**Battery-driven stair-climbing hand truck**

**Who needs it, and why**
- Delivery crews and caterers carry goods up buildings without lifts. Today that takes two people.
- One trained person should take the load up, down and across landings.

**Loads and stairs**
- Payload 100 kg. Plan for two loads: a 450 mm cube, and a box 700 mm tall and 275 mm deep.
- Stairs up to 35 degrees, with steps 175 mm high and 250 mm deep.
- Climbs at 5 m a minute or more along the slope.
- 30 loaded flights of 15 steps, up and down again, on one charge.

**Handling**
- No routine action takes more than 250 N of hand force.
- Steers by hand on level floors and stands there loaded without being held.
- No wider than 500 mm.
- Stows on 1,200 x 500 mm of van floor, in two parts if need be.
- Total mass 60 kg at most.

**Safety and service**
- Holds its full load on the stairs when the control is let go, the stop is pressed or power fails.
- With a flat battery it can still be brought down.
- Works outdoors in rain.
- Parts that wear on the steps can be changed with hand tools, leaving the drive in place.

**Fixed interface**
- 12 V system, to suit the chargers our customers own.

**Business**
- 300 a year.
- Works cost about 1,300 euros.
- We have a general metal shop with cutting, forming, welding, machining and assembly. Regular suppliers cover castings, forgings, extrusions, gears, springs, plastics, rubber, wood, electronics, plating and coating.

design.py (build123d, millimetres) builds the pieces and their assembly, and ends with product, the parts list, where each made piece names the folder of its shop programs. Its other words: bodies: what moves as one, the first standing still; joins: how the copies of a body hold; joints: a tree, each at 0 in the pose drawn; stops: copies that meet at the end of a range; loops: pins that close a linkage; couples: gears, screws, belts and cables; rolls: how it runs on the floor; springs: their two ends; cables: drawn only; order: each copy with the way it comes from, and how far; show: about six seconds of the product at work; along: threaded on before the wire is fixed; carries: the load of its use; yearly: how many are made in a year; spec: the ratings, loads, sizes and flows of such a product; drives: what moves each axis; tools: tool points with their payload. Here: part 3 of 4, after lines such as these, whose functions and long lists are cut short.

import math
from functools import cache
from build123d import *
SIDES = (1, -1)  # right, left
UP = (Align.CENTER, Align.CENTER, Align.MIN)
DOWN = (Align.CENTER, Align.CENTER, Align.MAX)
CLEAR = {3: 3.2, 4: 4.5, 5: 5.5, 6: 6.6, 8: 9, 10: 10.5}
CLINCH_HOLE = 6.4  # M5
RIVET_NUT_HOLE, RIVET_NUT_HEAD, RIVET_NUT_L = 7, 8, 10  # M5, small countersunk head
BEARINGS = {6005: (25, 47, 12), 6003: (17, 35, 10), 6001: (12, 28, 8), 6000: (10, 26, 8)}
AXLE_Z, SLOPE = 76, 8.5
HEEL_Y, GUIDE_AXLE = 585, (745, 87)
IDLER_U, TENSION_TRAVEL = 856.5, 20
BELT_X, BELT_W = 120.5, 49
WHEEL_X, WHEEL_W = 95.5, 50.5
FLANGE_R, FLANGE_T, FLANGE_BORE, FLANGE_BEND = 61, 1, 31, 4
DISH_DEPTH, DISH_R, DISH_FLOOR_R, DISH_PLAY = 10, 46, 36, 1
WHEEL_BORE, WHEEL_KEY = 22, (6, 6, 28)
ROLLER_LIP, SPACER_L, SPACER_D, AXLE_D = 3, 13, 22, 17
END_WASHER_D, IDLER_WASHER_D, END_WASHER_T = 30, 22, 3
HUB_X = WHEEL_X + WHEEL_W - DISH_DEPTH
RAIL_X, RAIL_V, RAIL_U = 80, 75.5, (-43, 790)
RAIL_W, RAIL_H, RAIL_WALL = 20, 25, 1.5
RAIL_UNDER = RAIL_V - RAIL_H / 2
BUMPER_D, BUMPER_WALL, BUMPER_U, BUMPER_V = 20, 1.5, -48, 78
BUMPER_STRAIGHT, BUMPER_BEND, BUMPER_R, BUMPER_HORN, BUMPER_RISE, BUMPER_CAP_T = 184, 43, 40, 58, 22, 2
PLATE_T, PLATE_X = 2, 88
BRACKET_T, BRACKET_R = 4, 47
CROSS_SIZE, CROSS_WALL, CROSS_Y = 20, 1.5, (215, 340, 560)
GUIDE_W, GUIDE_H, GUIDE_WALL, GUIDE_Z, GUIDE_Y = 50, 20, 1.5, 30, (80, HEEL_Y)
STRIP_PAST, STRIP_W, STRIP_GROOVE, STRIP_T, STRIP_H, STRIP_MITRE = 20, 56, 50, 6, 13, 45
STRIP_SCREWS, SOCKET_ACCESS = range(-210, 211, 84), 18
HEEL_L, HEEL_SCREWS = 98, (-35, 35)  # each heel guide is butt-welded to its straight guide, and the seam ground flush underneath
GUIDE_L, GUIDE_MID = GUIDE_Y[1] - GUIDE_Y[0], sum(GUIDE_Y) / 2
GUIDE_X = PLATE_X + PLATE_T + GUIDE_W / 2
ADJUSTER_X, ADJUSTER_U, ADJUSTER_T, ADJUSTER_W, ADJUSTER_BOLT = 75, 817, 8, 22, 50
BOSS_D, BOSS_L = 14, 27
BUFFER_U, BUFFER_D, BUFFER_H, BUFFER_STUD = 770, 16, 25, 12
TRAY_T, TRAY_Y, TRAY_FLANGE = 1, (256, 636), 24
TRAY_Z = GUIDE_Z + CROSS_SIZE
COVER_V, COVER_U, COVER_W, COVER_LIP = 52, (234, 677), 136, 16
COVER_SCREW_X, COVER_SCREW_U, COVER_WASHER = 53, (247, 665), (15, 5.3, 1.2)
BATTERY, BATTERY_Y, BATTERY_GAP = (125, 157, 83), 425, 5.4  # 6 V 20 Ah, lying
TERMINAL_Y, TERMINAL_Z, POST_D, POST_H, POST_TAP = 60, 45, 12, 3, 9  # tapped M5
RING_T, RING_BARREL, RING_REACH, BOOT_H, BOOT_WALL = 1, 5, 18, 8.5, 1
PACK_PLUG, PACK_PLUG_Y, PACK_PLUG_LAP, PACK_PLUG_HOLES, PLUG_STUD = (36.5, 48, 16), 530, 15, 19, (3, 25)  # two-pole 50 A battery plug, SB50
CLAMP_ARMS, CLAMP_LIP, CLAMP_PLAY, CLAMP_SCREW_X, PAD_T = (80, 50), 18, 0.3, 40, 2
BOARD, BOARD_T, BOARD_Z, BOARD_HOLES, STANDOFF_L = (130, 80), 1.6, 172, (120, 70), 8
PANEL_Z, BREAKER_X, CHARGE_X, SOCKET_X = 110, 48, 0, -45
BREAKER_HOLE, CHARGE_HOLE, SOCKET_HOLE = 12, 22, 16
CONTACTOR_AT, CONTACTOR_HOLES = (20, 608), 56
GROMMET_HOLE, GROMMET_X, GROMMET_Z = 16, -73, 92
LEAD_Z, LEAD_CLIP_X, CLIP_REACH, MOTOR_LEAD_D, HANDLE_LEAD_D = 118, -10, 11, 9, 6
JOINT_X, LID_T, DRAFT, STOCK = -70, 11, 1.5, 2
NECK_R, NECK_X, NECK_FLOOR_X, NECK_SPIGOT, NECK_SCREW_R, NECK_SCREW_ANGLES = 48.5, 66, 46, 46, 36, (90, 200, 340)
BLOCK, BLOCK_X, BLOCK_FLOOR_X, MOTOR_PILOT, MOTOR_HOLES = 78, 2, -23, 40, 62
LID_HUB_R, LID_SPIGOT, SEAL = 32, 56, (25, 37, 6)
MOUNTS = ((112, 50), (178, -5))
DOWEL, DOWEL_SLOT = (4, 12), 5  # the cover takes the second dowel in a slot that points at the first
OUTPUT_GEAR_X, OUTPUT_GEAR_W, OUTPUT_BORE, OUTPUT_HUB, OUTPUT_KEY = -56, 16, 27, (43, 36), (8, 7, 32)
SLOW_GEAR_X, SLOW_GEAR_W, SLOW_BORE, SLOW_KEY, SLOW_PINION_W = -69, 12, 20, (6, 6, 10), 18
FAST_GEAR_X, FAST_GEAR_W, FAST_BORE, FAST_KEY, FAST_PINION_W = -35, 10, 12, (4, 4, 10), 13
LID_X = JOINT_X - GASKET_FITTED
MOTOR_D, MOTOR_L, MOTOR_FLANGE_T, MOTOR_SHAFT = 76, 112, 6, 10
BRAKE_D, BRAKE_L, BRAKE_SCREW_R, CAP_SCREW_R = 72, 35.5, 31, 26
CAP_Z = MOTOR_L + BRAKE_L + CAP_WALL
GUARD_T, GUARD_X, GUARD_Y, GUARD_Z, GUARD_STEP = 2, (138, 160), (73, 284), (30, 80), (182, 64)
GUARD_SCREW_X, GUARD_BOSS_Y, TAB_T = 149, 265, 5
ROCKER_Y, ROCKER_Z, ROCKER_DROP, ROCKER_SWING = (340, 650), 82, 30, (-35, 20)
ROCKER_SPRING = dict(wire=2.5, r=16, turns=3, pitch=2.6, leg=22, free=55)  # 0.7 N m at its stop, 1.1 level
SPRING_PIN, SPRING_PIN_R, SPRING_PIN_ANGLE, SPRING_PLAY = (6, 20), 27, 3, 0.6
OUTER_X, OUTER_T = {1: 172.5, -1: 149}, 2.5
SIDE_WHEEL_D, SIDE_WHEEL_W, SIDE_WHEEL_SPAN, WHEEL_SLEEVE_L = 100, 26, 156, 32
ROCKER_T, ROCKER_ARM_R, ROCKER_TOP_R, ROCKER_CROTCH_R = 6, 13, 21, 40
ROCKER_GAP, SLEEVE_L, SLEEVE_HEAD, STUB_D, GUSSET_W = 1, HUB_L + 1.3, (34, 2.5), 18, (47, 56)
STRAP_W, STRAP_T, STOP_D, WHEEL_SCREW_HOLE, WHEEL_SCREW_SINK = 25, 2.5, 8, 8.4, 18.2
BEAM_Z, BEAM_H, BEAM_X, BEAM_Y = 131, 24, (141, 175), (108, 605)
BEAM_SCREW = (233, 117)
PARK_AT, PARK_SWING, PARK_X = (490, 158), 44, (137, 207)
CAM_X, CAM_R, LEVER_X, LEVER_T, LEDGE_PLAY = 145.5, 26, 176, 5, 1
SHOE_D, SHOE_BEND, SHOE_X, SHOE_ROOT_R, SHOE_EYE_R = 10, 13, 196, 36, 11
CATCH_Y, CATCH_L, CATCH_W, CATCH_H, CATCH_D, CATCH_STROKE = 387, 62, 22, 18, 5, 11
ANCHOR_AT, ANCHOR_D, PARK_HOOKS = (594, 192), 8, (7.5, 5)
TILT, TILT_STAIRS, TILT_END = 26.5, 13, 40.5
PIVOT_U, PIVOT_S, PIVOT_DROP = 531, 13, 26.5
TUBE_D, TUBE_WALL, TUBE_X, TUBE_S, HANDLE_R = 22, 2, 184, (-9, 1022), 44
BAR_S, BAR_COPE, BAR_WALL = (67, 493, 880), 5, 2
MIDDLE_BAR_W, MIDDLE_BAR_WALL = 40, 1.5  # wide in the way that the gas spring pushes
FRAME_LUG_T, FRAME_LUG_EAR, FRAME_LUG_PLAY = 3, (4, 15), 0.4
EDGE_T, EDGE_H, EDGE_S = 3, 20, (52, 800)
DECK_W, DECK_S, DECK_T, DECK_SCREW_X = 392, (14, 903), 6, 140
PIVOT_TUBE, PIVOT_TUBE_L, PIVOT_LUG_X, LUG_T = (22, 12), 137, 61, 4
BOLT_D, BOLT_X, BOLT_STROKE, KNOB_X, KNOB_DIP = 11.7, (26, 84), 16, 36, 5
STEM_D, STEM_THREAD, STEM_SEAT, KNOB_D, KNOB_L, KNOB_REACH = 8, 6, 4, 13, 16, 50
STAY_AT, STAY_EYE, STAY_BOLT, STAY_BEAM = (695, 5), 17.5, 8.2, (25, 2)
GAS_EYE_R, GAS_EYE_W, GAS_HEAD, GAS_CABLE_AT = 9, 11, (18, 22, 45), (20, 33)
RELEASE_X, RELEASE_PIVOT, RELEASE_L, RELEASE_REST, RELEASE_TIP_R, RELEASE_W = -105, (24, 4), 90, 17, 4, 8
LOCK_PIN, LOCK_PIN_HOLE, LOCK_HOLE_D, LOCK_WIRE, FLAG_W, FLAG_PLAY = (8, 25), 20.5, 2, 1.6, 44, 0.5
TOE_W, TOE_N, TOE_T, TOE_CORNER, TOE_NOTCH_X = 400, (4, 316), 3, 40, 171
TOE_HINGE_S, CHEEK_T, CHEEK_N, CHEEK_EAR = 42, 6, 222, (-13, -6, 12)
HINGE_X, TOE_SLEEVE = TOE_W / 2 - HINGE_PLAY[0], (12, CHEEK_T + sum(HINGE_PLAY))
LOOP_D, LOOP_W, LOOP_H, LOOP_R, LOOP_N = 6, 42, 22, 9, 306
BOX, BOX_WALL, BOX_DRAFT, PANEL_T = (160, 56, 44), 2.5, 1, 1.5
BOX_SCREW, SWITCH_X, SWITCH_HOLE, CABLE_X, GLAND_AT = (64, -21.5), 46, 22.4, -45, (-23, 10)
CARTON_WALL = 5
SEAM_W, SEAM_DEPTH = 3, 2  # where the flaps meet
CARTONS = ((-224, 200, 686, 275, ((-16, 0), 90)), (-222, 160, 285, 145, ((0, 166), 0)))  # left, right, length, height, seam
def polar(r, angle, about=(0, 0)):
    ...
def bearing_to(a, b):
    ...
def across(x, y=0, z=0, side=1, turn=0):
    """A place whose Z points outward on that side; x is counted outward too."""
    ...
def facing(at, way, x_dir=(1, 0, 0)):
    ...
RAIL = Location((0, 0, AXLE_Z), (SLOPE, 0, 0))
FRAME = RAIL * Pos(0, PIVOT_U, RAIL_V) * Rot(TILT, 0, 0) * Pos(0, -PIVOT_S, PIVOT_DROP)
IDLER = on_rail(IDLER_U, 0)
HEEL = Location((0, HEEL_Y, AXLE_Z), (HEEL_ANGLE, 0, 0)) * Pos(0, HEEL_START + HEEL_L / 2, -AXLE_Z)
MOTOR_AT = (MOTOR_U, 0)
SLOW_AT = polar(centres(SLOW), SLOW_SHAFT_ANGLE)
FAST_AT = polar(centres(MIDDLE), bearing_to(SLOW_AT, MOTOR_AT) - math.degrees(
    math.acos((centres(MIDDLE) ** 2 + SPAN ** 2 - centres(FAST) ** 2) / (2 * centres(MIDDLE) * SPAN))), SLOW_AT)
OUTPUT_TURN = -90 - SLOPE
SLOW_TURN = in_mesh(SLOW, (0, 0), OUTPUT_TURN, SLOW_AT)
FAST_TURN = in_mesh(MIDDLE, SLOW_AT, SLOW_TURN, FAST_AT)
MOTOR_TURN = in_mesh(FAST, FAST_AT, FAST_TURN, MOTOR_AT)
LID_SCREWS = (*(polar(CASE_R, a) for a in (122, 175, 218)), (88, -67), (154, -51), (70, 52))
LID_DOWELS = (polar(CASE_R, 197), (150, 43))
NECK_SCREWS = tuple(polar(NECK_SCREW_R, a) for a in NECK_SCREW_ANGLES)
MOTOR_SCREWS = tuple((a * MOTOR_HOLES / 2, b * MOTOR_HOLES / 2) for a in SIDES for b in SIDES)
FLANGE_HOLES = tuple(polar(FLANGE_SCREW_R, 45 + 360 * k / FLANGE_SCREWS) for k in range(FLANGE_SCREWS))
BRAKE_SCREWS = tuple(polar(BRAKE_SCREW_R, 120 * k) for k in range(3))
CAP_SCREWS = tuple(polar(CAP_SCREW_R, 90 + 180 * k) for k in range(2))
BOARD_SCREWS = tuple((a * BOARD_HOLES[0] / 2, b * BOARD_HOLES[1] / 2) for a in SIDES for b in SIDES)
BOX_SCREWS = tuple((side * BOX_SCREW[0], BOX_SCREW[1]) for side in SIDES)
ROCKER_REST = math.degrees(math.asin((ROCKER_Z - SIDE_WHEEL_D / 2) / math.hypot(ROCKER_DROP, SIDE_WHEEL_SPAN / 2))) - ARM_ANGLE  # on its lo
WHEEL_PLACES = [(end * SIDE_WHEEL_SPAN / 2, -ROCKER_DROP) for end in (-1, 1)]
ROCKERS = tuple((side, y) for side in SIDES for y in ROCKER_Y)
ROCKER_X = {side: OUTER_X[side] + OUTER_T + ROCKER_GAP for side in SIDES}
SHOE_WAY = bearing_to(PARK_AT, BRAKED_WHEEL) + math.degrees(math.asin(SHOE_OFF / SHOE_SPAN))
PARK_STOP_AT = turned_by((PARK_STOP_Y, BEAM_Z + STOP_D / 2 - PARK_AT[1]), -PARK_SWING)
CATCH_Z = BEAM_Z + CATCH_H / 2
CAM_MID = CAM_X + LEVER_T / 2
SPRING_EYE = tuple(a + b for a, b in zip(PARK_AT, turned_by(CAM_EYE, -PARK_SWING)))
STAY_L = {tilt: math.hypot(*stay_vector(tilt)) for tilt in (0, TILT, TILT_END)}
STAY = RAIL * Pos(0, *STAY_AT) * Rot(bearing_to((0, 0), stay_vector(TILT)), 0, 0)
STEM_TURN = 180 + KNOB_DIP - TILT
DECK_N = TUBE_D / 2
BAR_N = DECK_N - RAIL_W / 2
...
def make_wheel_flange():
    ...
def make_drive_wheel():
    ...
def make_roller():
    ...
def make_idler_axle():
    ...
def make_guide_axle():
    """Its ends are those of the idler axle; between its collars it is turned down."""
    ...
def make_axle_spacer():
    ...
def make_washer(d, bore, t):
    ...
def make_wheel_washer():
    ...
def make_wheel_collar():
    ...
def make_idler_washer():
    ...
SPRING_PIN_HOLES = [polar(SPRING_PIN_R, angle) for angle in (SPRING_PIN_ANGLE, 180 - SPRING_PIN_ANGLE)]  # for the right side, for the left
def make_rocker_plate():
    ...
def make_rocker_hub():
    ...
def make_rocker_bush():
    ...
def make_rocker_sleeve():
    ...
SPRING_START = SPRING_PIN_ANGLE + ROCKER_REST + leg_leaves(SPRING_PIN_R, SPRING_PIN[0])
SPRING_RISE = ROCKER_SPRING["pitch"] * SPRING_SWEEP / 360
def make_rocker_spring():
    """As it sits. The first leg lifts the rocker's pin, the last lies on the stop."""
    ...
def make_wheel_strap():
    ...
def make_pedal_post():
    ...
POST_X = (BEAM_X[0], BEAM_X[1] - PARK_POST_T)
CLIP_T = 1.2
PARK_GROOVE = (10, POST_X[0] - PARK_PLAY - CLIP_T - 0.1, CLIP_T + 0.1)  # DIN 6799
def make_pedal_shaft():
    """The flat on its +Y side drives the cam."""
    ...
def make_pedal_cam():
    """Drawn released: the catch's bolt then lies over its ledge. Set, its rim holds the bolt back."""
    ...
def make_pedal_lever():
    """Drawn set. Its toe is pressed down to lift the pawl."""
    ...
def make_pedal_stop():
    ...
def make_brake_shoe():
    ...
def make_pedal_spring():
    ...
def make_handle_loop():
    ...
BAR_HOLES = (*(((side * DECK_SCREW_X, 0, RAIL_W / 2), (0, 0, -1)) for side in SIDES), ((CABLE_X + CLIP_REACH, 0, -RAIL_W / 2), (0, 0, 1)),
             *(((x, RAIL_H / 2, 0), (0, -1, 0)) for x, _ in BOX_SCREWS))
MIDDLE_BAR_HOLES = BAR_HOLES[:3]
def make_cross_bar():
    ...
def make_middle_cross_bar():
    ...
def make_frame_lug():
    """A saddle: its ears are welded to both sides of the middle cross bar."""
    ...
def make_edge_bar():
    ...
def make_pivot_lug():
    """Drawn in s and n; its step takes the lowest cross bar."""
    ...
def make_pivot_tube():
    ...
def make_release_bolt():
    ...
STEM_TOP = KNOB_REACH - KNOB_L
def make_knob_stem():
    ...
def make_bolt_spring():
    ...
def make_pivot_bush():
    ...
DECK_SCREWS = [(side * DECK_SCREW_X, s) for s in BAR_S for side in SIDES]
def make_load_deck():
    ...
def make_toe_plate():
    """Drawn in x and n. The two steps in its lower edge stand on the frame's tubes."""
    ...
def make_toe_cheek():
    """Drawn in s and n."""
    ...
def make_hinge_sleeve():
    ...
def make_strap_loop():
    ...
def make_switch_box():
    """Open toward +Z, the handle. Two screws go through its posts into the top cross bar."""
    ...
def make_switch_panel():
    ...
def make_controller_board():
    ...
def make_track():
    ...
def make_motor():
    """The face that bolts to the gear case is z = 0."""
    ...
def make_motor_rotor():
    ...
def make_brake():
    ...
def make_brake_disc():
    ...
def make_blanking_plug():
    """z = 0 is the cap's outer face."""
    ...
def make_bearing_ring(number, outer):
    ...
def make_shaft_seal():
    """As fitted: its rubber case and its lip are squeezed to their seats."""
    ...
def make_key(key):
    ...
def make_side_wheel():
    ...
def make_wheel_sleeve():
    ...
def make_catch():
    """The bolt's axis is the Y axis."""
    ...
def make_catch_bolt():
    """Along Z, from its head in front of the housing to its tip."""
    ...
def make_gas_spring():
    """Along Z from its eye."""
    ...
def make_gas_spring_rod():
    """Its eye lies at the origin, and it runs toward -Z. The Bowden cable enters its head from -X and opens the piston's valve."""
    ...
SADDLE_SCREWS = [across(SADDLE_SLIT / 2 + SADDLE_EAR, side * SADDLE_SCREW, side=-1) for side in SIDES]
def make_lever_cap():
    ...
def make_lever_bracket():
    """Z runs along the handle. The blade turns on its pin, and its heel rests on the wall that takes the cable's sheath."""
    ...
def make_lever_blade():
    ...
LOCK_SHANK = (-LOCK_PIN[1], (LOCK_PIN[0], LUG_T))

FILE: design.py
def make_lock_pin():
    """z = 0 is the face under its flag."""
    with BuildPart() as p:
        revolve(half_section(stepped(LOCK_SHANK)), Axis.Z)
        with Locations(across(0, 0, -LOCK_PIN_HOLE)):
            Hole(LOCK_HOLE_D / 2)
    return p.part


def make_lock_flag():
    """The pin's grip; its straight edge lies over the stay beam and keeps the pin from turning."""
    edge, half = STAY_EYE - FLAG_PLAY, FLAG_W / 2
    with BuildPart() as p:
        extrude(wrap((0, 0, 10), (half - 3, edge - 3, 3), (3 - half, edge - 3, 3)), amount=LUG_T)
        Hole(STAY_BOLT / 2)
    return p.part


def make_lock_clip():
    """The straight leg lies on the X axis; the other one hooks over the pin."""
    r = (LOCK_PIN[0] + LOCK_WIRE) / 2
    with BuildPart() as p:
        with BuildLine() as line:
            FilletPolyline((14, 0), (-22, 0), (-22, 8), (-14, 8), (-7, 2.4), (-2, r + 0.1), (2, r + 0.1), (6.5, 2), (13, 6), radius=2.5)
        with BuildSketch(Plane.YZ.offset(14)):
            Circle(LOCK_WIRE / 2)
        sweep(path=line.line)
    return p.part


def make_knob():
    with BuildPart() as p:
        Cylinder(KNOB_D / 2, KNOB_L, align=UP)
        fillet(p.edges().sort_by(Axis.Z)[-1], 4)
        Cylinder(STEM_THREAD / 2, 11, align=UP, mode=Mode.SUBTRACT)
    return p.part


def make_tube_plug(d, wall):
    with BuildPart() as p:
        Cylinder(d / 2, 4, align=UP)
        fillet(p.edges().sort_by(Axis.Z)[-1], 2)
        Cylinder(d / 2 - wall + 0.2, 12, align=DOWN)
    return p.part


def make_rail_plug():
    with BuildPart() as p:
        with BuildSketch():
            RectangleRounded(RAIL_W, RAIL_H, RAIL_WALL + 0.5)
        extrude(amount=3)
        fillet(p.faces().sort_by(Axis.Z)[-1].edges(), 1.5)
        with BuildSketch():
            RectangleRounded(RAIL_W - 2 * RAIL_WALL + 0.4, RAIL_H - 2 * RAIL_WALL + 0.4, 0.7)
        extrude(amount=-11)
    return p.part


def make_buffer():
    with BuildPart() as p:
        Cylinder(BUFFER_D / 2, BUFFER_H, align=UP)
        fillet(p.edges().sort_by(Axis.Z)[-1], 2)
        Cylinder(5 / 2, BUFFER_STUD, align=DOWN)
    return p.part


def make_battery():
    with BuildPart() as p:
        Box(*BATTERY, align=UP)
        fillet(p.edges().filter_by(Axis.X), 4)
        with Locations(*(across(BATTERY[0] / 2, end * TERMINAL_Y, TERMINAL_Z) for end in SIDES)):
            Cylinder(POST_D / 2, POST_H, align=UP)
            with Locations((0, 0, POST_H)):
                Hole(5 / 2, POST_TAP)
    return p.part


RING_AXIS = RING_BARREL / 2  # of its barrel, above the post


def make_ring_terminal():
    """Its barrel points along X."""
    with BuildPart() as p:
        extrude(wrap((0, 0, 5), (RING_REACH / 2 + 2, -1.5, 0), (RING_REACH / 2 + 2, 1.5, 0)), amount=RING_T)
        Hole(5.3 / 2)
        with Locations(across(RING_REACH / 2, 0, RING_AXIS - 0.2)):
            Cylinder(RING_BARREL / 2, RING_REACH / 2, align=UP)
    return p.part


def make_terminal_boot():
    """It grips the post, and its hood covers the ring terminal's barrel."""
    r, hood, top = POST_D / 2, RING_BARREL / 2 + 0.6, BOOT_H - POST_H
    with BuildPart() as p:
        with BuildSketch(Plane.XY.offset(-POST_H)):
            Circle(r + BOOT_WALL)
            Rectangle(RING_REACH + 2, 2 * (hood + BOOT_WALL), align=(Align.MIN, Align.CENTER))
        extrude(amount=BOOT_H + BOOT_WALL)
        with BuildSketch(Plane.XY.offset(top)):
            Circle(r - 0.2)
            Rectangle(RING_REACH + 2, 2 * hood, align=(Align.MIN, Align.CENTER))
        extrude(amount=-BOOT_H, mode=Mode.SUBTRACT)
    return p.part


def make_pack_plug():
    """Both halves are alike: the nose, toward -Y, lies over its mate's. Its screw holes are at y = 0."""
    wide, long, high = PACK_PLUG
    with BuildPart() as p:
        Box(wide, long, high)
        fillet(p.edges().filter_by(Axis.Y), 2)
        with Locations((0, PACK_PLUG_LAP - long / 2)):
            Box(wide, long, high, align=(Align.CENTER, Align.MAX, Align.MIN), mode=Mode.SUBTRACT)
        with Locations(*PACK_PLUG_STUDS):
            Hole(3.6 / 2)
    return p.part


def make_foam_strip():
    with BuildPart() as p:
        Box(FOAM_W, COVER_L, FOAM_H, align=DOWN)
    return p.part


def make_contactor():
    with BuildPart() as p:
        with BuildSketch():
            RectangleRounded(CONTACTOR_HOLES + 14, 20, 5)
            with GridLocations(CONTACTOR_HOLES, 0, 2, 1):
                Circle(CLEAR[5] / 2, mode=Mode.SUBTRACT)
        extrude(amount=3)
        Box(40, 34, 30, align=UP)
        with Locations(*((side * 10, -10, 30) for side in SIDES)):
            Cylinder(3, 5, align=UP)
    return p.part


def make_panel_nut(d, flats=None, height=3):
    with BuildPart() as p:
        with BuildSketch():
            RegularPolygon((flats or d + 5) / 2, 6, major_radius=False)
            Circle(d / 2, mode=Mode.SUBTRACT)
        extrude(amount=height)
    return p.part


def make_breaker():
    """Goes in from behind the panel; z = 0 is the panel's outer face."""
    with BuildPart() as p:
        revolve(half_section(stepped((-TRAY_T, (BREAKER_HOLE, 8), (7, 14)))), Axis.Z)
        with Locations((0, 0, -TRAY_T)):
            Box(30, 15, 30, align=DOWN)
    return p.part


def make_socket(d, bore, depth):
    with BuildPart() as p:
        revolve(half_section(stepped((-depth, (d, 0), (d + 5, 3)))), Axis.Z)
        with Locations((0, 0, 3)):
            Hole(bore / 2, 13)
            Box(2, bore / 2 + 1, 13, align=(Align.CENTER, Align.MIN, Align.MAX), mode=Mode.SUBTRACT)  # keyway
    return p.part


PLUG_L = 30


def make_plug():
    with BuildPart() as p:
        revolve(half_section(stepped((-10, (SOCKET_HOLE - 4, 3), (18, 16), (14, PLUG_L)))), Axis.Z)
        with Locations((0, 0, -10)):
            Box(2, SOCKET_HOLE / 2 - 1, 13, align=(Align.CENTER, Align.MIN, Align.MIN))
    return p.part


SWITCH_DEPTH = 30


def make_switch(head, grip=None):
    with BuildPart() as p:
        revolve(half_section(stepped((-SWITCH_DEPTH, (22, 0), *head), lead=1)), Axis.Z)
        if grip:
            with Locations((0, 0, head[-1][1])):
                Box(*grip, align=UP)
    return p.part


def make_grommet():
    return make_turned(*ring((-TRAY_T - 2.5, (GROMMET_HOLE + 2.5, -TRAY_T), (GROMMET_HOLE, 0), (GROMMET_HOLE + 5, 2.5)), GROMMET_HOLE - 3))


def make_cable_clip(d, mouth=0):
    """Its screw is the Z axis; the cable runs along X, and snaps in through the mouth if there is one."""
    r = d / 2
    with BuildPart() as p:
        with BuildSketch(Plane.YZ):
            with Locations((-CLIP_REACH, r + 1)):
                Circle(r + 1)
            add(outline((-CLIP_REACH, 0), (6, 0), (6, 2), (-CLIP_REACH, 2)))
            with Locations((-CLIP_REACH, r + 1)):
                Circle(r, mode=Mode.SUBTRACT)
                if mouth:
                    Rectangle(mouth, d, align=(Align.CENTER, Align.MIN), mode=Mode.SUBTRACT)
        extrude(amount=5, both=True)
        Hole(CLEAR[5] / 2)
    return p.part


def make_gland():
    with BuildPart() as p:
        revolve(half_section(stepped((-8, (12, 5.5), (16.8, 22)), lead=1)), Axis.Z)
        with BuildSketch():
            RegularPolygon(7.5, 6, major_radius=False)
        extrude(amount=3.5)
        Hole(3.5)
    return p.part


def make_carton(left, right, length, height, seam):
    """seam: its middle, and its way across the top."""
    with BuildPart() as p:
        with Locations(((left + right) / 2, length / 2)):
            Box(right - left, length, height, align=UP)
        offset(amount=-CARTON_WALL, kind=Kind.INTERSECTION, mode=Mode.SUBTRACT)
        with Locations(Location((*seam[0], height), (0, 0, seam[1]))):
            Box(2 * (length + right - left), SEAM_W, SEAM_DEPTH, align=DOWN, mode=Mode.SUBTRACT)
    return p.part


# ---------------------------------------------------------------- standard fasteners

HEADS = {3: (5.5, 5.7, 2.5), 4: (7, 7.6, 3), 5: (8.5, 9.5, 4), 6: (10, 10.5, 5), 8: (13, 14, 6), 10: (16, 17.5, 8)}  # cap, button, key
NUTS = {3: (5.5, 2.4, 4), 4: (7, 3.2, 5), 5: (8, 4.7, 6.2), 6: (10, 5.2, 7), 8: (13, 6.8, 9.2)}  # flats, height, height with insert


def make_screw(d, length, head, key, top):
    with BuildPart() as p:
        revolve(half_section([(d / 2 - 0.5, -length), (d / 2, 0.5 - length), *head]), Axis.Z)
        with BuildSketch(Plane.XY.offset(top)):
            RegularPolygon(key / 2, 6, major_radius=False)
        extrude(amount=-0.4 * d, mode=Mode.SUBTRACT)
    return p.part


def make_cap_screw(d, length):
    r = HEADS[d][0] / 2
    return make_screw(d, length, [(d / 2, 0), (r, 0), (r, 0.9 * d), (0.9 * r, d)], HEADS[d][2], d)


def make_button_screw(d, length):
    r = HEADS[d][1] / 2
    return make_screw(d, length, [(d / 2, 0), (r, 0), (r, 0.1 * d), (0.8 * r, 0.36 * d), (0.45 * r, 0.55 * d)], 0.6 * d, 0.55 * d)


def make_countersunk_screw(d, length):
    return make_screw(d, length, [(d / 2, -0.62 * d), (1.12 * d, 0)], 0.6 * d, 0)


def make_hex_bolt(d, length):
    with BuildPart() as p:
        with BuildSketch():
            RegularPolygon(NUTS[d][0] / 2, 6, major_radius=False)
        extrude(amount=0.66 * d)
        Cylinder(d / 2, length, align=DOWN)
    return p.part


def make_nut(d, insert=False):
    with BuildPart() as p:
        with BuildSketch():
            RegularPolygon(NUTS[d][0] / 2, 6, major_radius=False)
        extrude(amount=NUTS[d][1])
        if insert:
            Cylinder(0.47 * NUTS[d][0], NUTS[d][2], align=UP)
        Hole(d / 2)
    return p.part


def make_clinch_nut():
    with BuildPart() as p:
        Cylinder(8.7 / 2, 2, align=UP)
        Cylinder(CLINCH_HOLE / 2, 0.9, align=DOWN)
        Hole(5 / 2)
    return p.part

def make_rivet_nut(wall):
    """As set: its shank has folded into a collar behind the tube's wall."""
    # Only the part beyond the collar is really tapped
    r, head, collar = RIVET_NUT_HOLE / 2, RIVET_NUT_HEAD / 2, -wall - 1.2
    return make_turned([(r, -RIVET_NUT_L), (r, collar), (r + 1.2, collar), (r + 1.2, -wall), (r, -wall), (r, r - head), (head, 0)], [(5 / 2, -RIVET_NUT_L), (5 / 2, 0)])


def make_spring_pin(d, length):
    """As it sits, squeezed by its hole."""
    with BuildPart() as p:
        with BuildSketch():
            Circle(d / 2 + 0.03)
            Circle(0.3 * d, mode=Mode.SUBTRACT)
            Rectangle(1, d, align=(Align.CENTER, Align.MIN), mode=Mode.SUBTRACT)
        extrude(amount=length / 2, both=True)
    return p.part


def make_e_clip():
    with BuildPart() as p:
        with BuildSketch():
            Circle(10)
            Circle(PARK_GROOVE[0] / 2, mode=Mode.SUBTRACT)
            Rectangle(12, 8.3, align=(Align.MIN, Align.CENTER), mode=Mode.SUBTRACT)
        extrude(amount=CLIP_T)
    return p.part


# ---------------------------------------------------------------- places

def inside_out(x, y, z, side, t):
    """For a flat piece t thick that is drawn in y and z and is not turned over: its inner face lies at x on that side."""
    return across(x if side > 0 else -x - t, y, z)


GEARBOX = RAIL * across(0)
OUTPUT = GEARBOX * Rot(0, 0, OUTPUT_TURN)
SLOW_AXIS = GEARBOX * Location(SLOW_AT, SLOW_TURN)
FAST_AXIS = GEARBOX * Location(FAST_AT, FAST_TURN)
MOTOR = GEARBOX * Pos(*MOTOR_AT, BLOCK_X)
ROTOR = MOTOR * Rot(0, 0, MOTOR_TURN)
FLIP = Rot(180, 0, 0)
DRIVE_WHEELS = [across(WHEEL_X, 0, AXLE_Z, side, -90) for side in SIDES]
ROLLERS = [across(WHEEL_X, *at, side) for at in (GUIDE_AXLE, IDLER) for side in SIDES]
FLANGES = [*(at * Pos(0, 0, WHEEL_W - DISH_DEPTH) for at in DRIVE_WHEELS + ROLLERS), *(at * Pos(0, 0, DISH_DEPTH) * FLIP for at in DRIVE_WHEELS)]
ROLLER_BEARINGS = [at * Pos(0, 0, z - 10) for at in ROLLERS for z in (ROLLER_BORE[1][1], ROLLER_BORE[3][1])]
GEARBOX_BEARINGS = {number: [GEARBOX * Pos(*at, mouth - BEARINGS[number][2] * (floor < mouth))
                             for at, d, mouth, floor in CASE_SEATS + LID_SEATS if d == BEARINGS[number][1]] for number in (6005, 6001, 6000)}
ROCKER_PLACES = [across(ROCKER_X[side], y, ROCKER_Z, side, ROCKER_REST + (0 if side > 0 else 180)) for side, y in ROCKERS]
ROCKER_SPRINGS = [inside_out(ROCKER_X[side] + ROCKER_T + SPRING_PLAY + ROCKER_SPRING["wire"] / 2, y, ROCKER_Z, side, SPRING_RISE) * Rot(0, 0, SPRING_START) for side, y in ROCKERS]
SIDE_WHEELS = [at * Pos(side * dy, dz, ROCKER_T + WHEEL_SLEEVE_L / 2) for at, (side, _) in zip(ROCKER_PLACES, ROCKERS) for dy, dz in WHEEL_PLACES]
GUIDE_PLACES = [Pos(side * GUIDE_X, 0, GUIDE_Z + GUIDE_H / 2) * Rot(0, 0, 0 if side > 0 else 180) for side in SIDES]
STRAIGHT = Pos(0, GUIDE_MID)
STRIP_BOLTS = [at * Pos(side * BELT_X, y, GUIDE_Z) for at, screws in ((STRAIGHT, STRIP_SCREWS), (HEEL, HEEL_SCREWS)) for side in SIDES for y in screws]
ADJUSTER = RAIL * facing((0, ADJUSTER_U, 0), (0, 1, 0))
ADJUSTERS = [ADJUSTER * Pos(*at) for at in ADJUSTER_HOLES]
PIVOT = FRAME * Pos(0, PIVOT_S, -PIVOT_DROP)
BOLTS = [PIVOT * across(0, side=side, turn=STEM_TURN) for side in SIDES]
STEMS = [at * Pos(0, 0, KNOB_X) * Rot(0, 90, 0) for at in BOLTS]
STAY_TOP = FRAME * Pos(0, BAR_S[1], -PIVOT_DROP)
STAY_GAP = GAS_EYE_W / 2 + 0.2
LOCK = RAIL * across(STAY_GAP + LUG_T, *STAY_AT, turn=180)
GAS_SPRING = STAY * Rot(-90, 0, 0)
GAS_HEAD_AT = GAS_SPRING * Pos(0, 0, STAY_L[TILT])
RELEASE = FRAME * facing((RELEASE_X, TUBE_S[1], 0), (1, 0, 0), (0, 0, -1))
BUFFERS = [RAIL * Pos(side * RAIL_X, BUFFER_U, RAIL_V + RAIL_H / 2) for side in SIDES]
SWITCH_BOX = FRAME * facing((0, BAR_S[2] + RAIL_H / 2, BAR_N + BOX_SCREW[1]), (0, 1, 0))
PANEL = SWITCH_BOX * Pos(0, 0, BOX[2] + PANEL_T)
BOARD_AT = facing((0, TRAY_Y[1] + TRAY_T - STANDOFF_L, BOARD_Z), (0, -1, 0))
FLOOR_Z = TRAY_Z + TRAY_T
CLAMP_Z = FLOOR_Z + BATTERY[2] + PAD_T
BATTERIES = [Pos(0, BATTERY_Y + end * (BATTERY[1] + BATTERY_GAP) / 2, FLOOR_Z) for end in (-1, 1)]
POSTS = [at * across(BATTERY[0] / 2 + POST_H, end * TERMINAL_Y, TERMINAL_Z, turn=90) for at in BATTERIES for end in (-1, 1)]
PACK_SOCKET = Pos(0, PACK_PLUG_Y, CLAMP_Z + TRAY_T + PACK_PLUG[2] / 2)
PACK_MATE = PACK_SOCKET * Pos(0, PACK_PLUG_LAP - PACK_PLUG[1]) * FLIP
CLIPS = [on_front_wall(LEAD_CLIP_X, LEAD_Z + CLIP_REACH), *(FRAME * facing((CABLE_X + CLIP_REACH, s, BAR_N - RAIL_W / 2), (0, 0, -1), (0, 1, 0)) for s in BAR_S[:2]),
         COVER_SCREWS[3] * Rot(0, 0, 90)]
SHORT_SCREWS = [*(at * Pos(0, 0, COVER_WASHER[2]) for at in COVER_SCREWS[:3]), CLIPS[3] * Pos(0, 0, 2), *(Pos(*at, FLOOR_Z + 3) for at in CONTACTOR_SCREWS), CLIPS[0] * Pos(0, 0, 2),
                facing((GUARD_SCREW_X, GUARD_Y[0], GUARD_SCREW_Z), (0, -1, 0))]
BARS = [FRAME * Pos(0, s, BAR_N) for s in BAR_S]
RIVET_NUTS = [BARS[bar] * facing(*BAR_HOLES[hole]) * FLIP for bar, holes in ((0, (0, 1, 2)), (2, (0, 1, 3, 4))) for hole in holes]
BUMPER_AT = RAIL * Pos(0, BUMPER_U, BUMPER_V) * Rot(BUMPER_RISE, 0, 0)
BUMPER_ENDS = [BUMPER_AT * facing((-side * BUMPER_TIP[0], BUMPER_TIP[1], 0), (*polar(1, 90 - side * (90 - BUMPER_BEND)), 0), (0, 0, 1)) for side in SIDES]
CATCH = Pos(CAM_MID, CATCH_Y, CATCH_Z)
SPRING_WAY = polar(1, bearing_to(SPRING_EYE, ANCHOR_AT))
CARTON_S = (TOE_T, TOE_T + CARTONS[0][2])

if __name__ == "__main__":
    rail, cross_tube, boss, stay_lug, gusset = make_rail(), make_cross_tube(), make_tapped_boss(), make_stay_lug(), make_stub_gusset()
    strip, track, drive_wheel, roller, flange, spacer = make_wear_strip(), make_track(), make_drive_wheel(), make_roller(), make_wheel_flange(), make_axle_spacer()
    wheel_washer, idler_washer, seal, wheel_key = make_wheel_washer(), make_idler_washer(), make_shaft_seal(), make_key(WHEEL_KEY)
    inner = {number: make_bearing_ring(number, False) for number in BEARINGS}
    outer = {number: make_bearing_ring(number, True) for number in BEARINGS}
    rocker_plate, rocker_hub, rocker_bush, rocker_sleeve = make_rocker_plate(), make_rocker_hub(), make_rocker_bush(), make_rocker_sleeve()
    strap, side_wheel, wheel_sleeve = make_wheel_strap(), make_side_wheel(), make_wheel_sleeve()
    cross_bar, edge_bar, pivot_lug, pivot_bush, release_bolt = make_cross_bar(), make_edge_bar(), make_pivot_lug(), make_pivot_bush(), make_release_bolt()
    stem, knob, cheek, hinge_sleeve, buffer, battery = make_knob_stem(), make_knob(), make_toe_cheek(), make_hinge_sleeve(), make_buffer(), make_battery()
    frame_lug, frame_plug, clip, clinch_nut = make_frame_lug(), make_tube_plug(TUBE_D, TUBE_WALL), make_cable_clip(HANDLE_LEAD_D, 4.5), make_clinch_nut()
    bumper_cap, rail_plug, rivet_nut, rocker_stop, pedal_post = make_bumper_cap(), make_rail_plug(), make_rivet_nut(BAR_WALL), make_rocker_stop(), make_pedal_post()
    standoff, dowel, switch_nut = make_washer(4.2, 3, STANDOFF_L), make_turned(stepped((0, DOWEL))), make_panel_nut(22)
    heel_guide, heel_strip, collar, rocker_spring, spring_pin = make_heel_guide(), make_heel_strip(), make_wheel_collar(), make_rocker_spring(), make_spring_pin(*SPRING_PIN)
    ring_terminal, boot, pack_plug, stud, foam = make_ring_terminal(), make_terminal_boot(), make_pack_plug(), make_turned(stepped((0, PLUG_STUD), lead=0.1)), make_foam_strip()
    rail_nut, middle_nut, cover_washer = make_rivet_nut(RAIL_WALL), make_rivet_nut(MIDDLE_BAR_WALL), make_washer(*COVER_WASHER)
    cap = cache(make_cap_screw)
    button = cache(make_button_screw)
    countersunk = cache(make_countersunk_screw)
    hexagon = cache(make_hex_bolt)
    nut = cache(make_nut)

    assembly = Compound(children=[
        *[RAIL * Pos(side * RAIL_X, 0, RAIL_V) * rail for side in SIDES],  # Rail
        *[RAIL * facing((side * RAIL_X, RAIL_U[1], RAIL_V), (0, 1, 0)) * rail_plug for side in SIDES],  # Rail plug
        BUMPER_AT * make_bumper(),  # Bumper-1
        *[at * bumper_cap for at in BUMPER_ENDS],  # Bumper cap
        inside_out(PLATE_X, 0, 0, 1, PLATE_T) * make_right_plate(),  # Right plate-1
        inside_out(PLATE_X, 0, 0, -1, PLATE_T) * make_left_plate(),  # Left plate-1
        GEARBOX * Pos(0, 0, NECK_X) * make_gear_bracket(),  # Gear bracket-1
        *[Pos(0, y, GUIDE_Z + CROSS_SIZE / 2) * cross_tube for y in CROSS_Y],  # Cross tube
        RAIL * Pos(0, STAY_AT[0], STAY_AT[1] - STAY_EYE - STAY_BEAM[0] / 2) * make_stay_beam(),  # Stay beam-1
        STRAIGHT * GUIDE_PLACES[0] * make_right_guide(),  # Right guide-1
        STRAIGHT * GUIDE_PLACES[1] * make_left_guide(),  # Left guide-1
        *[HEEL * at * heel_guide for at in GUIDE_PLACES],  # Heel guide
        facing((0, GUIDE_Y[0], GUIDE_Z), (0, -1, 0)) * make_guard_tab(),  # Guard tab-1
        ADJUSTER * make_adjuster_bar(),  # Adjuster bar-1
        *[RAIL * inside_out(STAY_GAP, *STAY_AT, side, LUG_T) * stay_lug for side in SIDES],  # Stay lug
        across(GUARD_X[1] - GUARD_T - BOSS_L, GUARD_BOSS_Y, GUARD_SCREW_Z) * boss,  # Tapped boss-1
        across(PLATE_X, ROCKER_Y[0], ROCKER_Z) * make_right_stub(),  # Right stub-1
        across(PLATE_X, ROCKER_Y[0], ROCKER_Z, -1) * make_left_stub(),  # Left stub-1
        *[facing((side * (PLATE_X + PLATE_T), ROCKER_Y[0] + side * LUG_T / 2, GUIDE_Z + GUIDE_H), (0, -side, 0), (side, 0, 0)) * gusset for side in SIDES],  # Stub gusset
        across(0, ROCKER_Y[1], ROCKER_Z) * make_rocker_axle(),  # Rocker axle-1
        across(PLATE_X, *ANCHOR_AT) * make_spring_anchor(),  # Spring anchor-1
        across(PLATE_X, *BEAM_SCREW) * make_beam_stub(),  # Beam stub-1
        Pos(0, 0, 0) * make_tray(),  # Tray-1
        *[at * FLIP * clinch_nut for at in (*(at * Pos(0, 0, -2 * TRAY_T) for at in COVER_SCREWS), *(Pos(*at, TRAY_Z) for at in CLAMP_SCREWS + CONTACTOR_SCREWS), CLIPS[0] * Pos(0, 0, -TRAY_T))],  # Clinch nut
        *[BOARD_AT * Pos(*at, -STANDOFF_L) * standoff for at in BOARD_SCREWS],  # Standoff
        *[RAIL * across(RAIL_X - RAIL_W / 2, PIVOT_U, RAIL_V, side) * pivot_bush for side in SIDES],  # Pivot bush
        *[at * rail_nut for at in BUFFERS],  # Rail nut
        *[at * buffer for at in BUFFERS],  # Buffer

        GEARBOX * make_gear_case(),  # Gear case-1
        GEARBOX * make_gear_cover(),  # Gear cover-1
        GEARBOX * Pos(0, 0, LID_X) * make_gasket(),  # Gasket-1
        *[GEARBOX * Pos(*at, JOINT_X + DOWEL_DEPTH - DOWEL[1] - 0.3) * dowel for at in LID_DOWELS],  # Dowel
        *[GEARBOX * Pos(*at, LID_SEAT) * FLIP * cap(5, 20) for at in LID_SCREWS],  # Gear cover screw
        *[GEARBOX * Pos(*at, -PLATE_X - PLATE_T) * FLIP * button(8, 35) for at in MOUNTS],  # Mounting screw
        *[GEARBOX * Pos(*at, NECK_X + BRACKET_T) * hexagon(8, 14) for at in NECK_SCREWS],  # Bracket bolt
        *[at * inner[6005] for at in GEARBOX_BEARINGS[6005]],  # Output bearing inner
        *[at * outer[6005] for at in GEARBOX_BEARINGS[6005]],  # Output bearing outer
        *[at * inner[6001] for at in GEARBOX_BEARINGS[6001]],  # Slow bearing inner
        *[at * outer[6001] for at in GEARBOX_BEARINGS[6001]],  # Slow bearing outer
        *[at * inner[6000] for at in GEARBOX_BEARINGS[6000]],  # Fast bearing inner
        *[at * outer[6000] for at in GEARBOX_BEARINGS[6000]],  # Fast bearing outer
        *[across(x - SEAL[2], 0, AXLE_Z, side) * seal for side, x in zip(SIDES, (NECK_X + BRACKET_T - 1, PLATE_X + PLATE_T - 1))],  # Shaft seal
        OUTPUT * make_drive_shaft(),  # Drive shaft-1
        OUTPUT * Pos(0, 0, OUTPUT_GEAR_X) * make_output_gear(),  # Output gear-1
        OUTPUT * Pos(0, 0, OUTPUT_GEAR_X + OUTPUT_HUB[1]) * make_gear_spacer(),  # Gear spacer-1
        SLOW_AXIS * make_slow_pinion_shaft(),  # Slow pinion shaft-1
        SLOW_AXIS * Pos(0, 0, SLOW_GEAR_X) * make_slow_gear(),  # Slow gear-1
        FAST_AXIS * make_fast_pinion_shaft(),  # Fast pinion shaft-1
        FAST_AXIS * Pos(0, 0, FAST_GEAR_X) * make_fast_gear(),  # Fast gear-1
        *[OUTPUT * key_place(*key) * wheel_key for key in DRIVE_KEYS[:2]],  # Wheel key
        OUTPUT * key_place(*DRIVE_KEYS[2]) * make_key(OUTPUT_KEY),  # Output key-1
        SLOW_AXIS * key_place(*SLOW_PINION[3]) * make_key(SLOW_KEY),  # Slow key-1
        FAST_AXIS * key_place(*FAST_PINION[3]) * make_key(FAST_KEY),  # Fast key-1
        MOTOR * make_motor(),  # Motor-1
        ROTOR * make_motor_rotor(),  # Motor rotor-1
        *[MOTOR * Pos(*at, MOTOR_FLANGE_T) * cap(5, 16) for at in MOTOR_SCREWS],  # Motor screw
        MOTOR * Pos(0, 0, MOTOR_L) * make_brake(),  # Brake-1
        ROTOR * Pos(0, 0, MOTOR_L) * make_brake_disc(),  # Brake disc-1
        *[MOTOR * Pos(*at, MOTOR_L + BRAKE_L - 5) * cap(4, 40) for at in BRAKE_SCREWS],  # Brake screw
        MOTOR * Pos(0, 0, CAP_Z) * FLIP * make_brake_cap(),  # Brake cap-1
        MOTOR * Pos(0, 0, CAP_Z) * make_blanking_plug(),  # Blanking plug-1
        *[MOTOR * Pos(*at, CAP_Z) * button(4, 8) for at in CAP_SCREWS],  # Cap screw
        Pos(0, 0, 0) * make_motor_guard(),  # Motor guard-1

        *[STRAIGHT * Pos(side * BELT_X, 0, GUIDE_Z) * strip for side in SIDES],  # Wear strip
        *[HEEL * Pos(side * BELT_X, 0, GUIDE_Z - STRIP_T / 2) * Rot(0, 0, 180) * heel_strip for side in SIDES],  # Heel strip
        *[at * Pos(0, 0, (STRIP_SINK - 11.2) / 2 - STRIP_T) * FLIP * countersunk(5, 16) for at in STRIP_BOLTS],  # Strip screw
        *[at * Pos(0, 0, GUIDE_WALL) * nut(5, True) for at in STRIP_BOLTS],  # Strip nut
        *[Pos(side * BELT_X, 0, 0) * track for side in SIDES],  # Track
        *[across(COLLAR_X, 0, AXLE_Z, side) * collar for side in SIDES],  # Wheel collar
        *[at * drive_wheel for at in DRIVE_WHEELS],  # Drive wheel
        *[at * roller for at in ROLLERS],  # Roller
        *[at * flange for at in FLANGES],  # Wheel flange
        *[at * Pos(*hole, FLANGE_T) * button(5, 12) for at in FLANGES for hole in FLANGE_HOLES],  # Flange screw
        *[at * inner[6003] for at in ROLLER_BEARINGS],  # Roller bearing inner
        *[at * outer[6003] for at in ROLLER_BEARINGS],  # Roller bearing outer
        across(0, *GUIDE_AXLE) * make_guide_axle(),  # Guide axle-1
        across(0, *IDLER) * make_idler_axle(),  # Idler axle-1
        *[at * Pos(0, 0, z) * spacer for at in ROLLERS for z in (PLATE_X + PLATE_T - WHEEL_X, ROLLER_BORE[1][1])],  # Axle spacer
        *[across(HUB_X, 0, AXLE_Z, side) * wheel_washer for side in SIDES],  # Wheel washer
        *[across(HUB_X, *at, side) * idler_washer for at in (GUIDE_AXLE, IDLER) for side in SIDES],  # Idler washer
        *[across(HUB_X + END_WASHER_T, *at, side) * button(8, 20) for at in ((0, AXLE_Z), GUIDE_AXLE, IDLER) for side in SIDES],  # End screw
        *[at * Pos(0, 0, IDLER_U - SPACER_D / 2 - ADJUSTER_U - ADJUSTER_BOLT) * FLIP * hexagon(8, ADJUSTER_BOLT) for at in ADJUSTERS],  # Adjuster bolt
        *[at * FLIP * nut(8) for at in ADJUSTERS],  # Adjuster nut

        across(OUTER_X[1]) * make_beam_web(),  # Beam web-1
        Pos(0, 0, 0) * make_beam_top(),  # Beam top-1
        across(OUTER_X[1] + OUTER_T, *BEAM_SCREW) * button(6, 12),  # Beam screw-1
        inside_out(OUTER_X[-1], 0, 0, -1, OUTER_T) * make_outer_plate(),  # Outer plate-1
        *[across(OUTER_X[side], *at, side) * rocker_stop for side in SIDES for at in ROCKER_STOPS],  # Rocker stop
        *[at * rocker_plate for at in ROCKER_PLACES],  # Rocker plate
        *[at * rocker_hub for at in ROCKER_PLACES],  # Rocker hub
        *[at * rocker_bush for at in ROCKER_PLACES],  # Rocker bush
        *[at * Pos(*SPRING_PIN_HOLES[side < 0], SPRING_PIN[1] / 2) * spring_pin for at, (side, _) in zip(ROCKER_PLACES, ROCKERS)],  # Rocker pin
        *[at * rocker_spring for at in ROCKER_SPRINGS],  # Rocker spring
        *[at * Pos(0, 0, -ROCKER_GAP) * rocker_sleeve for at in ROCKER_PLACES],  # Rocker sleeve
        *[at * Pos(0, 0, SLEEVE_L + SLEEVE_HEAD[1] - ROCKER_GAP) * cap(10, 40) for at in ROCKER_PLACES],  # Rocker screw
        *[at * Pos(0, -ROCKER_DROP, ROCKER_T + WHEEL_SLEEVE_L) * strap for at in ROCKER_PLACES],  # Wheel strap
        *[at * side_wheel for at in SIDE_WHEELS],  # Side wheel
        *[at * wheel_sleeve for at in SIDE_WHEELS],  # Wheel sleeve
        *[at * Pos(0, 0, (WHEEL_SCREW_SINK - 2.24 * 8 - WHEEL_SLEEVE_L) / 2 - ROCKER_T) * FLIP * countersunk(8, 50) for at in SIDE_WHEELS],  # Wheel screw
        *[at * Pos(0, 0, WHEEL_SLEEVE_L / 2 + STRAP_T) * nut(8, True) for at in SIDE_WHEELS],  # Wheel nut

        *[across(x, *PARK_AT) * pedal_post for x in POST_X],  # Pedal post
        across(0, *PARK_AT, turn=-PARK_SWING) * make_pedal_shaft(),  # Pedal shaft-1
        across(CAM_X, *PARK_AT, turn=-PARK_SWING) * make_pedal_cam(),  # Pedal cam-1
        across(LEVER_X, *PARK_AT) * make_pedal_lever(),  # Pedal lever-1
        across(0, *PARK_AT) * Pos(*PARK_STOP_AT) * make_pedal_stop(),  # Pedal stop-1
        across(OUTER_X[1], *PARK_AT) * Pos(*SHOE_STOP_AT) * make_shoe_stop(),  # Shoe stop-1
        Pos(LEVER_X, *polar(SHOE_ROOT_R, SHOE_WAY, PARK_AT)) * Rot(SHOE_WAY, 0, 0) * make_brake_shoe(),  # Brake shoe-1
        across(PARK_GROOVE[1], *PARK_AT, turn=-90) * make_e_clip(),  # Pedal clip-1
        facing((CAM_MID, *SPRING_EYE), (0, *SPRING_WAY)) * Pos(0, 0, PARK_HOOKS[0]) * make_pedal_spring(),  # Pedal spring-1
        CATCH * make_catch(),  # Catch-1
        CATCH * Rot(-90, 0, 0) * make_catch_bolt(),  # Catch bolt-1
        *[Pos(*at, BEAM_Z + 2) * button(4, 10) for at in CATCH_HOLES],  # Catch screw
        *[Pos(*at, BEAM_Z - OUTER_T) * FLIP * nut(4, True) for at in CATCH_HOLES],  # Catch nut

        *[at * battery for at in BATTERIES],  # Battery
        *[at * ring_terminal for at in POSTS],  # Ring terminal
        *[at * Pos(0, 0, RING_T) * button(5, 8) for at in POSTS],  # Terminal screw
        *[at * boot for at in POSTS],  # Terminal boot
        Pos(0, BATTERY_Y, CLAMP_Z - PAD_T) * make_battery_pad(),  # Battery pad-1
        Pos(0, BATTERY_Y, CLAMP_Z) * make_battery_clamp(),  # Battery clamp-1
        *[Pos(*at, CLAMP_Z + TRAY_T) * cap(5, 90) for at in CLAMP_SCREWS],  # Clamp screw
        *[Pos(x, PACK_PLUG_Y, CLAMP_Z) * stud for x, _ in PACK_PLUG_STUDS],  # Plug stud
        PACK_SOCKET * pack_plug,  # Battery socket-1
        PACK_MATE * pack_plug,  # Battery plug-1
        *[PACK_SOCKET * Pos(*at, PACK_PLUG[2] / 2) * nut(3, True) for at in PACK_PLUG_STUDS],  # Plug nut
        BOARD_AT * make_controller_board(),  # Controller board-1
        *[BOARD_AT * Pos(*at, BOARD_T) * button(3, 6) for at in BOARD_SCREWS],  # Board screw
        Pos(*CONTACTOR_AT, FLOOR_Z) * make_contactor(),  # Contactor-1
        on_rear_wall(BREAKER_X, PANEL_Z) * make_breaker(),  # Breaker-1
        on_rear_wall(BREAKER_X, PANEL_Z) * make_panel_nut(BREAKER_HOLE),  # Breaker nut-1

        on_rear_wall(CHARGE_X, PANEL_Z) * make_socket(CHARGE_HOLE, CHARGE_HOLE - 6, 24),  # Charging socket-1
        on_rear_wall(SOCKET_X, PANEL_Z) * make_socket(SOCKET_HOLE, SOCKET_HOLE - 4, 16),  # Handle socket-1
        on_rear_wall(SOCKET_X, PANEL_Z, -TRAY_T) * FLIP * make_panel_nut(SOCKET_HOLE),  # Socket nut-1
        on_rear_wall(SOCKET_X, PANEL_Z) * make_plug(),  # Handle plug-1
        on_front_wall(GROMMET_X, GROMMET_Z) * make_grommet(),  # Grommet-1
        CLIPS[0] * make_cable_clip(MOTOR_LEAD_D),  # Lead clip-1
        *[at * clip for at in CLIPS[1:]],  # Cable clip
        *[RAIL * Pos(side * (PLATE_X - FOAM_W / 2), sum(COVER_U) / 2, RAIL_UNDER) * foam for side in SIDES],  # Foam strip
        RAIL * Pos(0, 0, COVER_V) * make_deck_cover(),  # Deck cover-1
        *[at * cover_washer for at in COVER_SCREWS[:3]],  # Cover washer
        *[at * button(5, 8) for at in SHORT_SCREWS],  # Short screw

        FRAME * make_handle_loop(),  # Handle loop-1
        *[at * cross_bar for at in (BARS[0], BARS[2])],  # Cross bar
        BARS[1] * make_middle_cross_bar(),  # Middle cross bar-1
        *[at * rivet_nut for at in RIVET_NUTS],  # Rivet nut
        *[BARS[1] * facing(*hole) * FLIP * middle_nut for hole in MIDDLE_BAR_HOLES],  # Middle rivet nut
        *[at * Pos(0, 0, 2) * button(5, 12) for at in CLIPS[1:3]],  # Clip screw
        *[FRAME * Pos(side * (TUBE_X + (TUBE_D + EDGE_T) / 2), EDGE_S[0], DECK_N - EDGE_H / 2) * edge_bar for side in SIDES],  # Edge bar
        *[FRAME * inside_out(PIVOT_LUG_X, 0, 0, side, LUG_T) * pivot_lug for side in SIDES],  # Pivot lug
        *[STAY_TOP * FLIP * inside_out(STAY_GAP, 0, 0, side, FRAME_LUG_T) * frame_lug for side in SIDES],  # Frame lug
        *[FRAME * across(HINGE_X - BOSS_L, TOE_HINGE_S, 0, side) * boss for side in SIDES],  # Hinge boss
        BOLTS[0] * make_pivot_tube(),  # Pivot tube-1
        *[at * release_bolt for at in BOLTS],  # Release bolt
        BOLTS[0] * Pos(0, 0, -BOLT_X[0]) * make_bolt_spring(),  # Bolt spring-1
        *[at * stem for at in STEMS],  # Knob stem
        *[at * Pos(0, 0, STEM_TOP) * knob for at in STEMS],  # Knob
        *[FRAME * facing((side * TUBE_X, TUBE_S[0], 0), (0, -1, 0)) * frame_plug for side in SIDES],  # Frame plug
        FRAME * Pos(0, 0, DECK_N) * make_load_deck(),  # Load deck-1
        *[FRAME * Pos(*at, DECK_N + DECK_T) * countersunk(5, 16) for at in DECK_SCREWS],  # Deck screw
        FRAME * facing((0, TOE_T, 0), (0, -1, 0)) * make_toe_plate(),  # Toe plate-1
        *[FRAME * inside_out(TOE_W / 2, 0, 0, side, CHEEK_T) * cheek for side in SIDES],  # Toe cheek
        FRAME * Pos(0, 0, LOOP_N) * make_strap_loop(),  # Strap loop-1
        *[FRAME * across(HINGE_X, TOE_HINGE_S, 0, side) * hinge_sleeve for side in SIDES],  # Hinge sleeve
        *[at * button(8, 20) for at in (*(FRAME * across(HINGE_X + TOE_SLEEVE[1], TOE_HINGE_S, 0, side) for side in SIDES), across(GUARD_X[1], GUARD_BOSS_Y, GUARD_SCREW_Z))],  # Boss screw
        GAS_SPRING * make_gas_spring(),  # Gas spring-1
        GAS_HEAD_AT * make_gas_spring_rod(),  # Gas spring rod-1
        STAY_TOP * across(STAY_GAP + FRAME_LUG_T) * cap(8, 30),  # Stay bolt-1
        STAY_TOP * across(STAY_GAP + FRAME_LUG_T, side=-1) * nut(8, True),  # Stay nut-1
        LOCK * make_lock_pin(),  # Lock pin-1
        LOCK * make_lock_flag(),  # Lock flag-1
        LOCK * Pos(0, 0, -LOCK_PIN_HOLE) * make_lock_clip(),  # Lock clip-1
        RELEASE * make_lever_bracket(),  # Lever bracket-1
        RELEASE * make_lever_blade(),  # Lever blade-1
        RELEASE * Rot(0, 0, 180) * make_lever_cap(),  # Lever cap-1
        *[RELEASE * at * cap(4, 16) for at in SADDLE_SCREWS],  # Lever screw
        SWITCH_BOX * make_switch_box(),  # Switch box-1
        PANEL * Pos(0, 0, -PANEL_T) * make_switch_panel(),  # Switch panel-1
        *[PANEL * Pos(*at) * cap(5, 55) for at in BOX_SCREWS],  # Box screw
        PANEL * Pos(-SWITCH_X, 0) * make_switch(((29, 12),), (2, 20, 18)),  # Key switch-1
        PANEL * make_switch(((29, 10), (18, 18), (40, 30))),  # Stop button-1
        PANEL * Pos(SWITCH_X, 0) * make_switch(((29, 12),), (7, 34, 14)),  # Direction switch-1
        *[at * FLIP * switch_nut for at in (*(PANEL * Pos(k * SWITCH_X, 0, -PANEL_T) for k in (-1, 0, 1)), on_rear_wall(CHARGE_X, PANEL_Z, -TRAY_T))],  # Switch nut
        SWITCH_BOX * Pos(*GLAND_AT) * FLIP * make_gland(),  # Cable gland-1
        SWITCH_BOX * Pos(*GLAND_AT, BOX_WALL) * make_panel_nut(12),  # Gland nut-1
        FRAME * Pos(0, CARTON_S[0], DECK_N + DECK_T) * make_carton(*CARTONS[0]),  # Large carton-1
        FRAME * Pos(0, CARTON_S[1], DECK_N + DECK_T) * make_carton(*CARTONS[1]),  # Small carton-1
    ])


# ---------------------------------------------------------------- product

NAVY, BLUE, ZINC = "#22405f paint", "#14649f paint", "zinc steel"
STEEL, TURNED, GEAR_STEEL = "mild steel S235", "free-cutting steel 11SMnPb30", "case-hardening steel 16MnCr5"


def made(material, finish, *names):
    return {name: {"folder": name.lower().replace(" ", "_"), "material": material, "finish": finish} for name in names}


def standard(bought, *names):
    return {name: {"bought": bought} for name in names}


def unit(bought, material, finish, grams, *threads, **more):
    return {"bought": bought, "material": material, "finish": finish, "grams": grams, **({"threads": list(threads)} if threads else {}), **more}


def thread(male, d, pitch, start, end, at=(0, 0)):
    return {"male": male, "d": d, "pitch": pitch, "from": [*at, start], "to": [*at, end]}


def n(name, *numbers):
    return [f"{name}-{k}" for k in numbers]


def every(name, count, first=1):
    return n(name, *range(first, first + count))


def spot(place, *at):
    return list((place * Pos(*at)).position) if at else list(place.position)


def way(place, *along):
    return list((place * Pos(*along)).position - place.position)


MOTOR_NAME = "permanent magnet DC motor 12 V 200 W 2000 rpm with pinion shaft, module 1, 12 teeth"
BRAKE_NAME = "spring-applied electromagnetic brake 12 V 10 W 2 N m"
WHEEL_NAME = "castor wheel 100 x 26 with rubber tyre and sealed ball bearings, 60 kg"
CATCH_NAME = "spring bolt 5 mm, stroke 11"
GAS_NAME = "locking gas spring 10/28, stroke 110, 750 N, rigid lock to 10 kN, with release head for a Bowden cable"
RELEASE_NAME = "gas spring release lever with return spring and split clamp for 22 tube"
PACK_PLUG_NAME = "two-pole battery plug SB50, 50 A, mated pair"

PIECES = {
    **made(STEEL, NAVY, "Bumper", "Bumper cap", "Gear bracket", "Cross tube", "Stay beam", "Right guide", "Left guide", "Heel guide", "Guard tab", "Stay lug", "Tapped boss",
           "Right stub", "Left stub", "Stub gusset", "Beam stub", "Spring anchor", "Motor guard", "Rocker stop", "Shoe stop", "Pedal post"),
    **made("structural steel S355", NAVY, "Rail", "Right plate", "Left plate", "Adjuster bar", "Rocker axle", "Beam web", "Beam top", "Outer plate"),
    **made("steel DC01", NAVY, "Tray", "Deck cover"),
    **made("steel DC01", ZINC, "Wheel flange", "Battery clamp", "Switch panel"),
    **made(STEEL, BLUE, "Edge bar", "Pivot lug", "Frame lug", "Pivot tube", "Strap loop"),
    "Hinge boss": {"folder": "tapped_boss", "material": STEEL, "finish": BLUE},
    **made("structural steel S355", BLUE, "Handle loop", "Cross bar", "Middle cross bar", "Toe plate", "Toe cheek"),
    **made(STEEL, ZINC, "Rocker plate", "Rocker hub", "Wheel strap", "Wheel washer", "Idler washer", "Pedal stop", "Lock flag"),
    **made("structural steel S355", ZINC, "Pedal shaft", "Pedal cam", "Pedal lever", "Brake shoe", "Lock pin", "Wheel collar"),
    **made(TURNED, ZINC, "Axle spacer", "Rocker sleeve", "Hinge sleeve", "Knob stem"),
    **made(TURNED, "steel", "Gear spacer"),
    **made("steel C45", ZINC, "Guide axle", "Idler axle", "Release bolt"),
    **made("alloy steel 42CrMo4", "blackened steel", "Drive shaft"),
    **made(GEAR_STEEL, "steel", "Output gear", "Slow gear", "Fast gear", "Slow pinion shaft", "Fast pinion shaft"),
    **made("aluminium A356", "#9c9c9a aluminium", "Gear case", "Gear cover"),
    **made("aluminium 6061-T6", "aluminium", "Drive wheel"),
    **made("acetal (POM)", "black plastic", "Roller"),
    **made("HDPE", "light grey plastic", "Wear strip", "Heel strip"),
    **made("phosphor bronze", "bronze", "Rocker bush", "Pivot bush"),
    **made("rubber NBR", "black rubber", "Gasket", "Battery pad"),
    **made("aluminium 5052-H32", "#8a8d96 paint", "Brake cap"),
    **made("ABS", "black plastic", "Switch box"),
    **made("plywood", "#3a3d44 paint", "Load deck"),
    **made("stainless steel 304", "stainless steel", "Pedal spring", "Bolt spring"),
    **made("spring steel", ZINC, "Rocker spring"),
    **made("FR4", "green", "Controller board"),
    **standard("BEARING 6005", "Output bearing inner", "Output bearing outer"),
    **standard("BEARING 6001", "Slow bearing inner", "Slow bearing outer"),
    **standard("BEARING 6000", "Fast bearing inner", "Fast bearing outer"),
    **standard("BEARING 6003", "Roller bearing inner", "Roller bearing outer"),
    **{name: {"bought": bought, "finish": ZINC} for name, bought in {
        "Clinch nut": "CLINCH M5", "Standoff": "STANDOFF M3x8", "Gear cover screw": "ISO4762 M5x20", "Mounting screw": "ISO7380 M8x35",
        "Bracket bolt": "ISO4017 M8x14", "Motor screw": "ISO4762 M5x16", "Brake screw": "ISO4762 M4x40", "Cap screw": "ISO7380 M4x8", "Strip screw": "ISO10642 M5x16",
        "Strip nut": "ISO7040 M5", "Flange screw": "ISO7380 M5x12", "End screw": "ISO7380 M8x20", "Adjuster bolt": "ISO4017 M8x50", "Adjuster nut": "ISO4032 M8",
        "Rocker screw": "ISO4762 M10x40", "Wheel screw": "ISO10642 M8x50", "Wheel nut": "ISO7040 M8", "Pedal clip": "DIN6799 10",
        "Catch screw": "ISO7380 M4x10", "Catch nut": "ISO10511 M4",
        "Clamp screw": "ISO4762 M5x90", "Board screw": "ISO7380 M3x6", "Short screw": "ISO7380 M5x8", "Deck screw": "ISO10642 M5x16", "Boss screw": "ISO7380 M8x20",
        "Stay bolt": "ISO4762 M8x30", "Stay nut": "ISO7040 M8", "Lever screw": "ISO4762 M4x16", "Box screw": "ISO4762 M5x55", "Clip screw": "ISO7380 M5x12",
        "Terminal screw": "ISO7380 M5x8", "Plug stud": "STUD M3x25", "Plug nut": "ISO10511 M3"}.items()},
    "Beam screw": {"bought": "ISO7380 M6x12", "finish": "blackened steel"},
    **standard("GLAND M12", "Cable gland"),
    **standard("ISO2338 4x12", "Dowel"),
    "Track": unit("stair climber track belt, rubber on steel cords, nylon-faced teeth, 49 wide, 96 teeth of 22.225 pitch", "rubber", "#38383b rubber", 1600),
    "Motor": unit(MOTOR_NAME, "steel", ZINC, 1700, *(thread(False, 4, 0.7, MOTOR_L, MOTOR_L - 11, at) for at in BRAKE_SCREWS)),
    "Motor rotor": unit(MOTOR_NAME, "steel", "steel", 900),
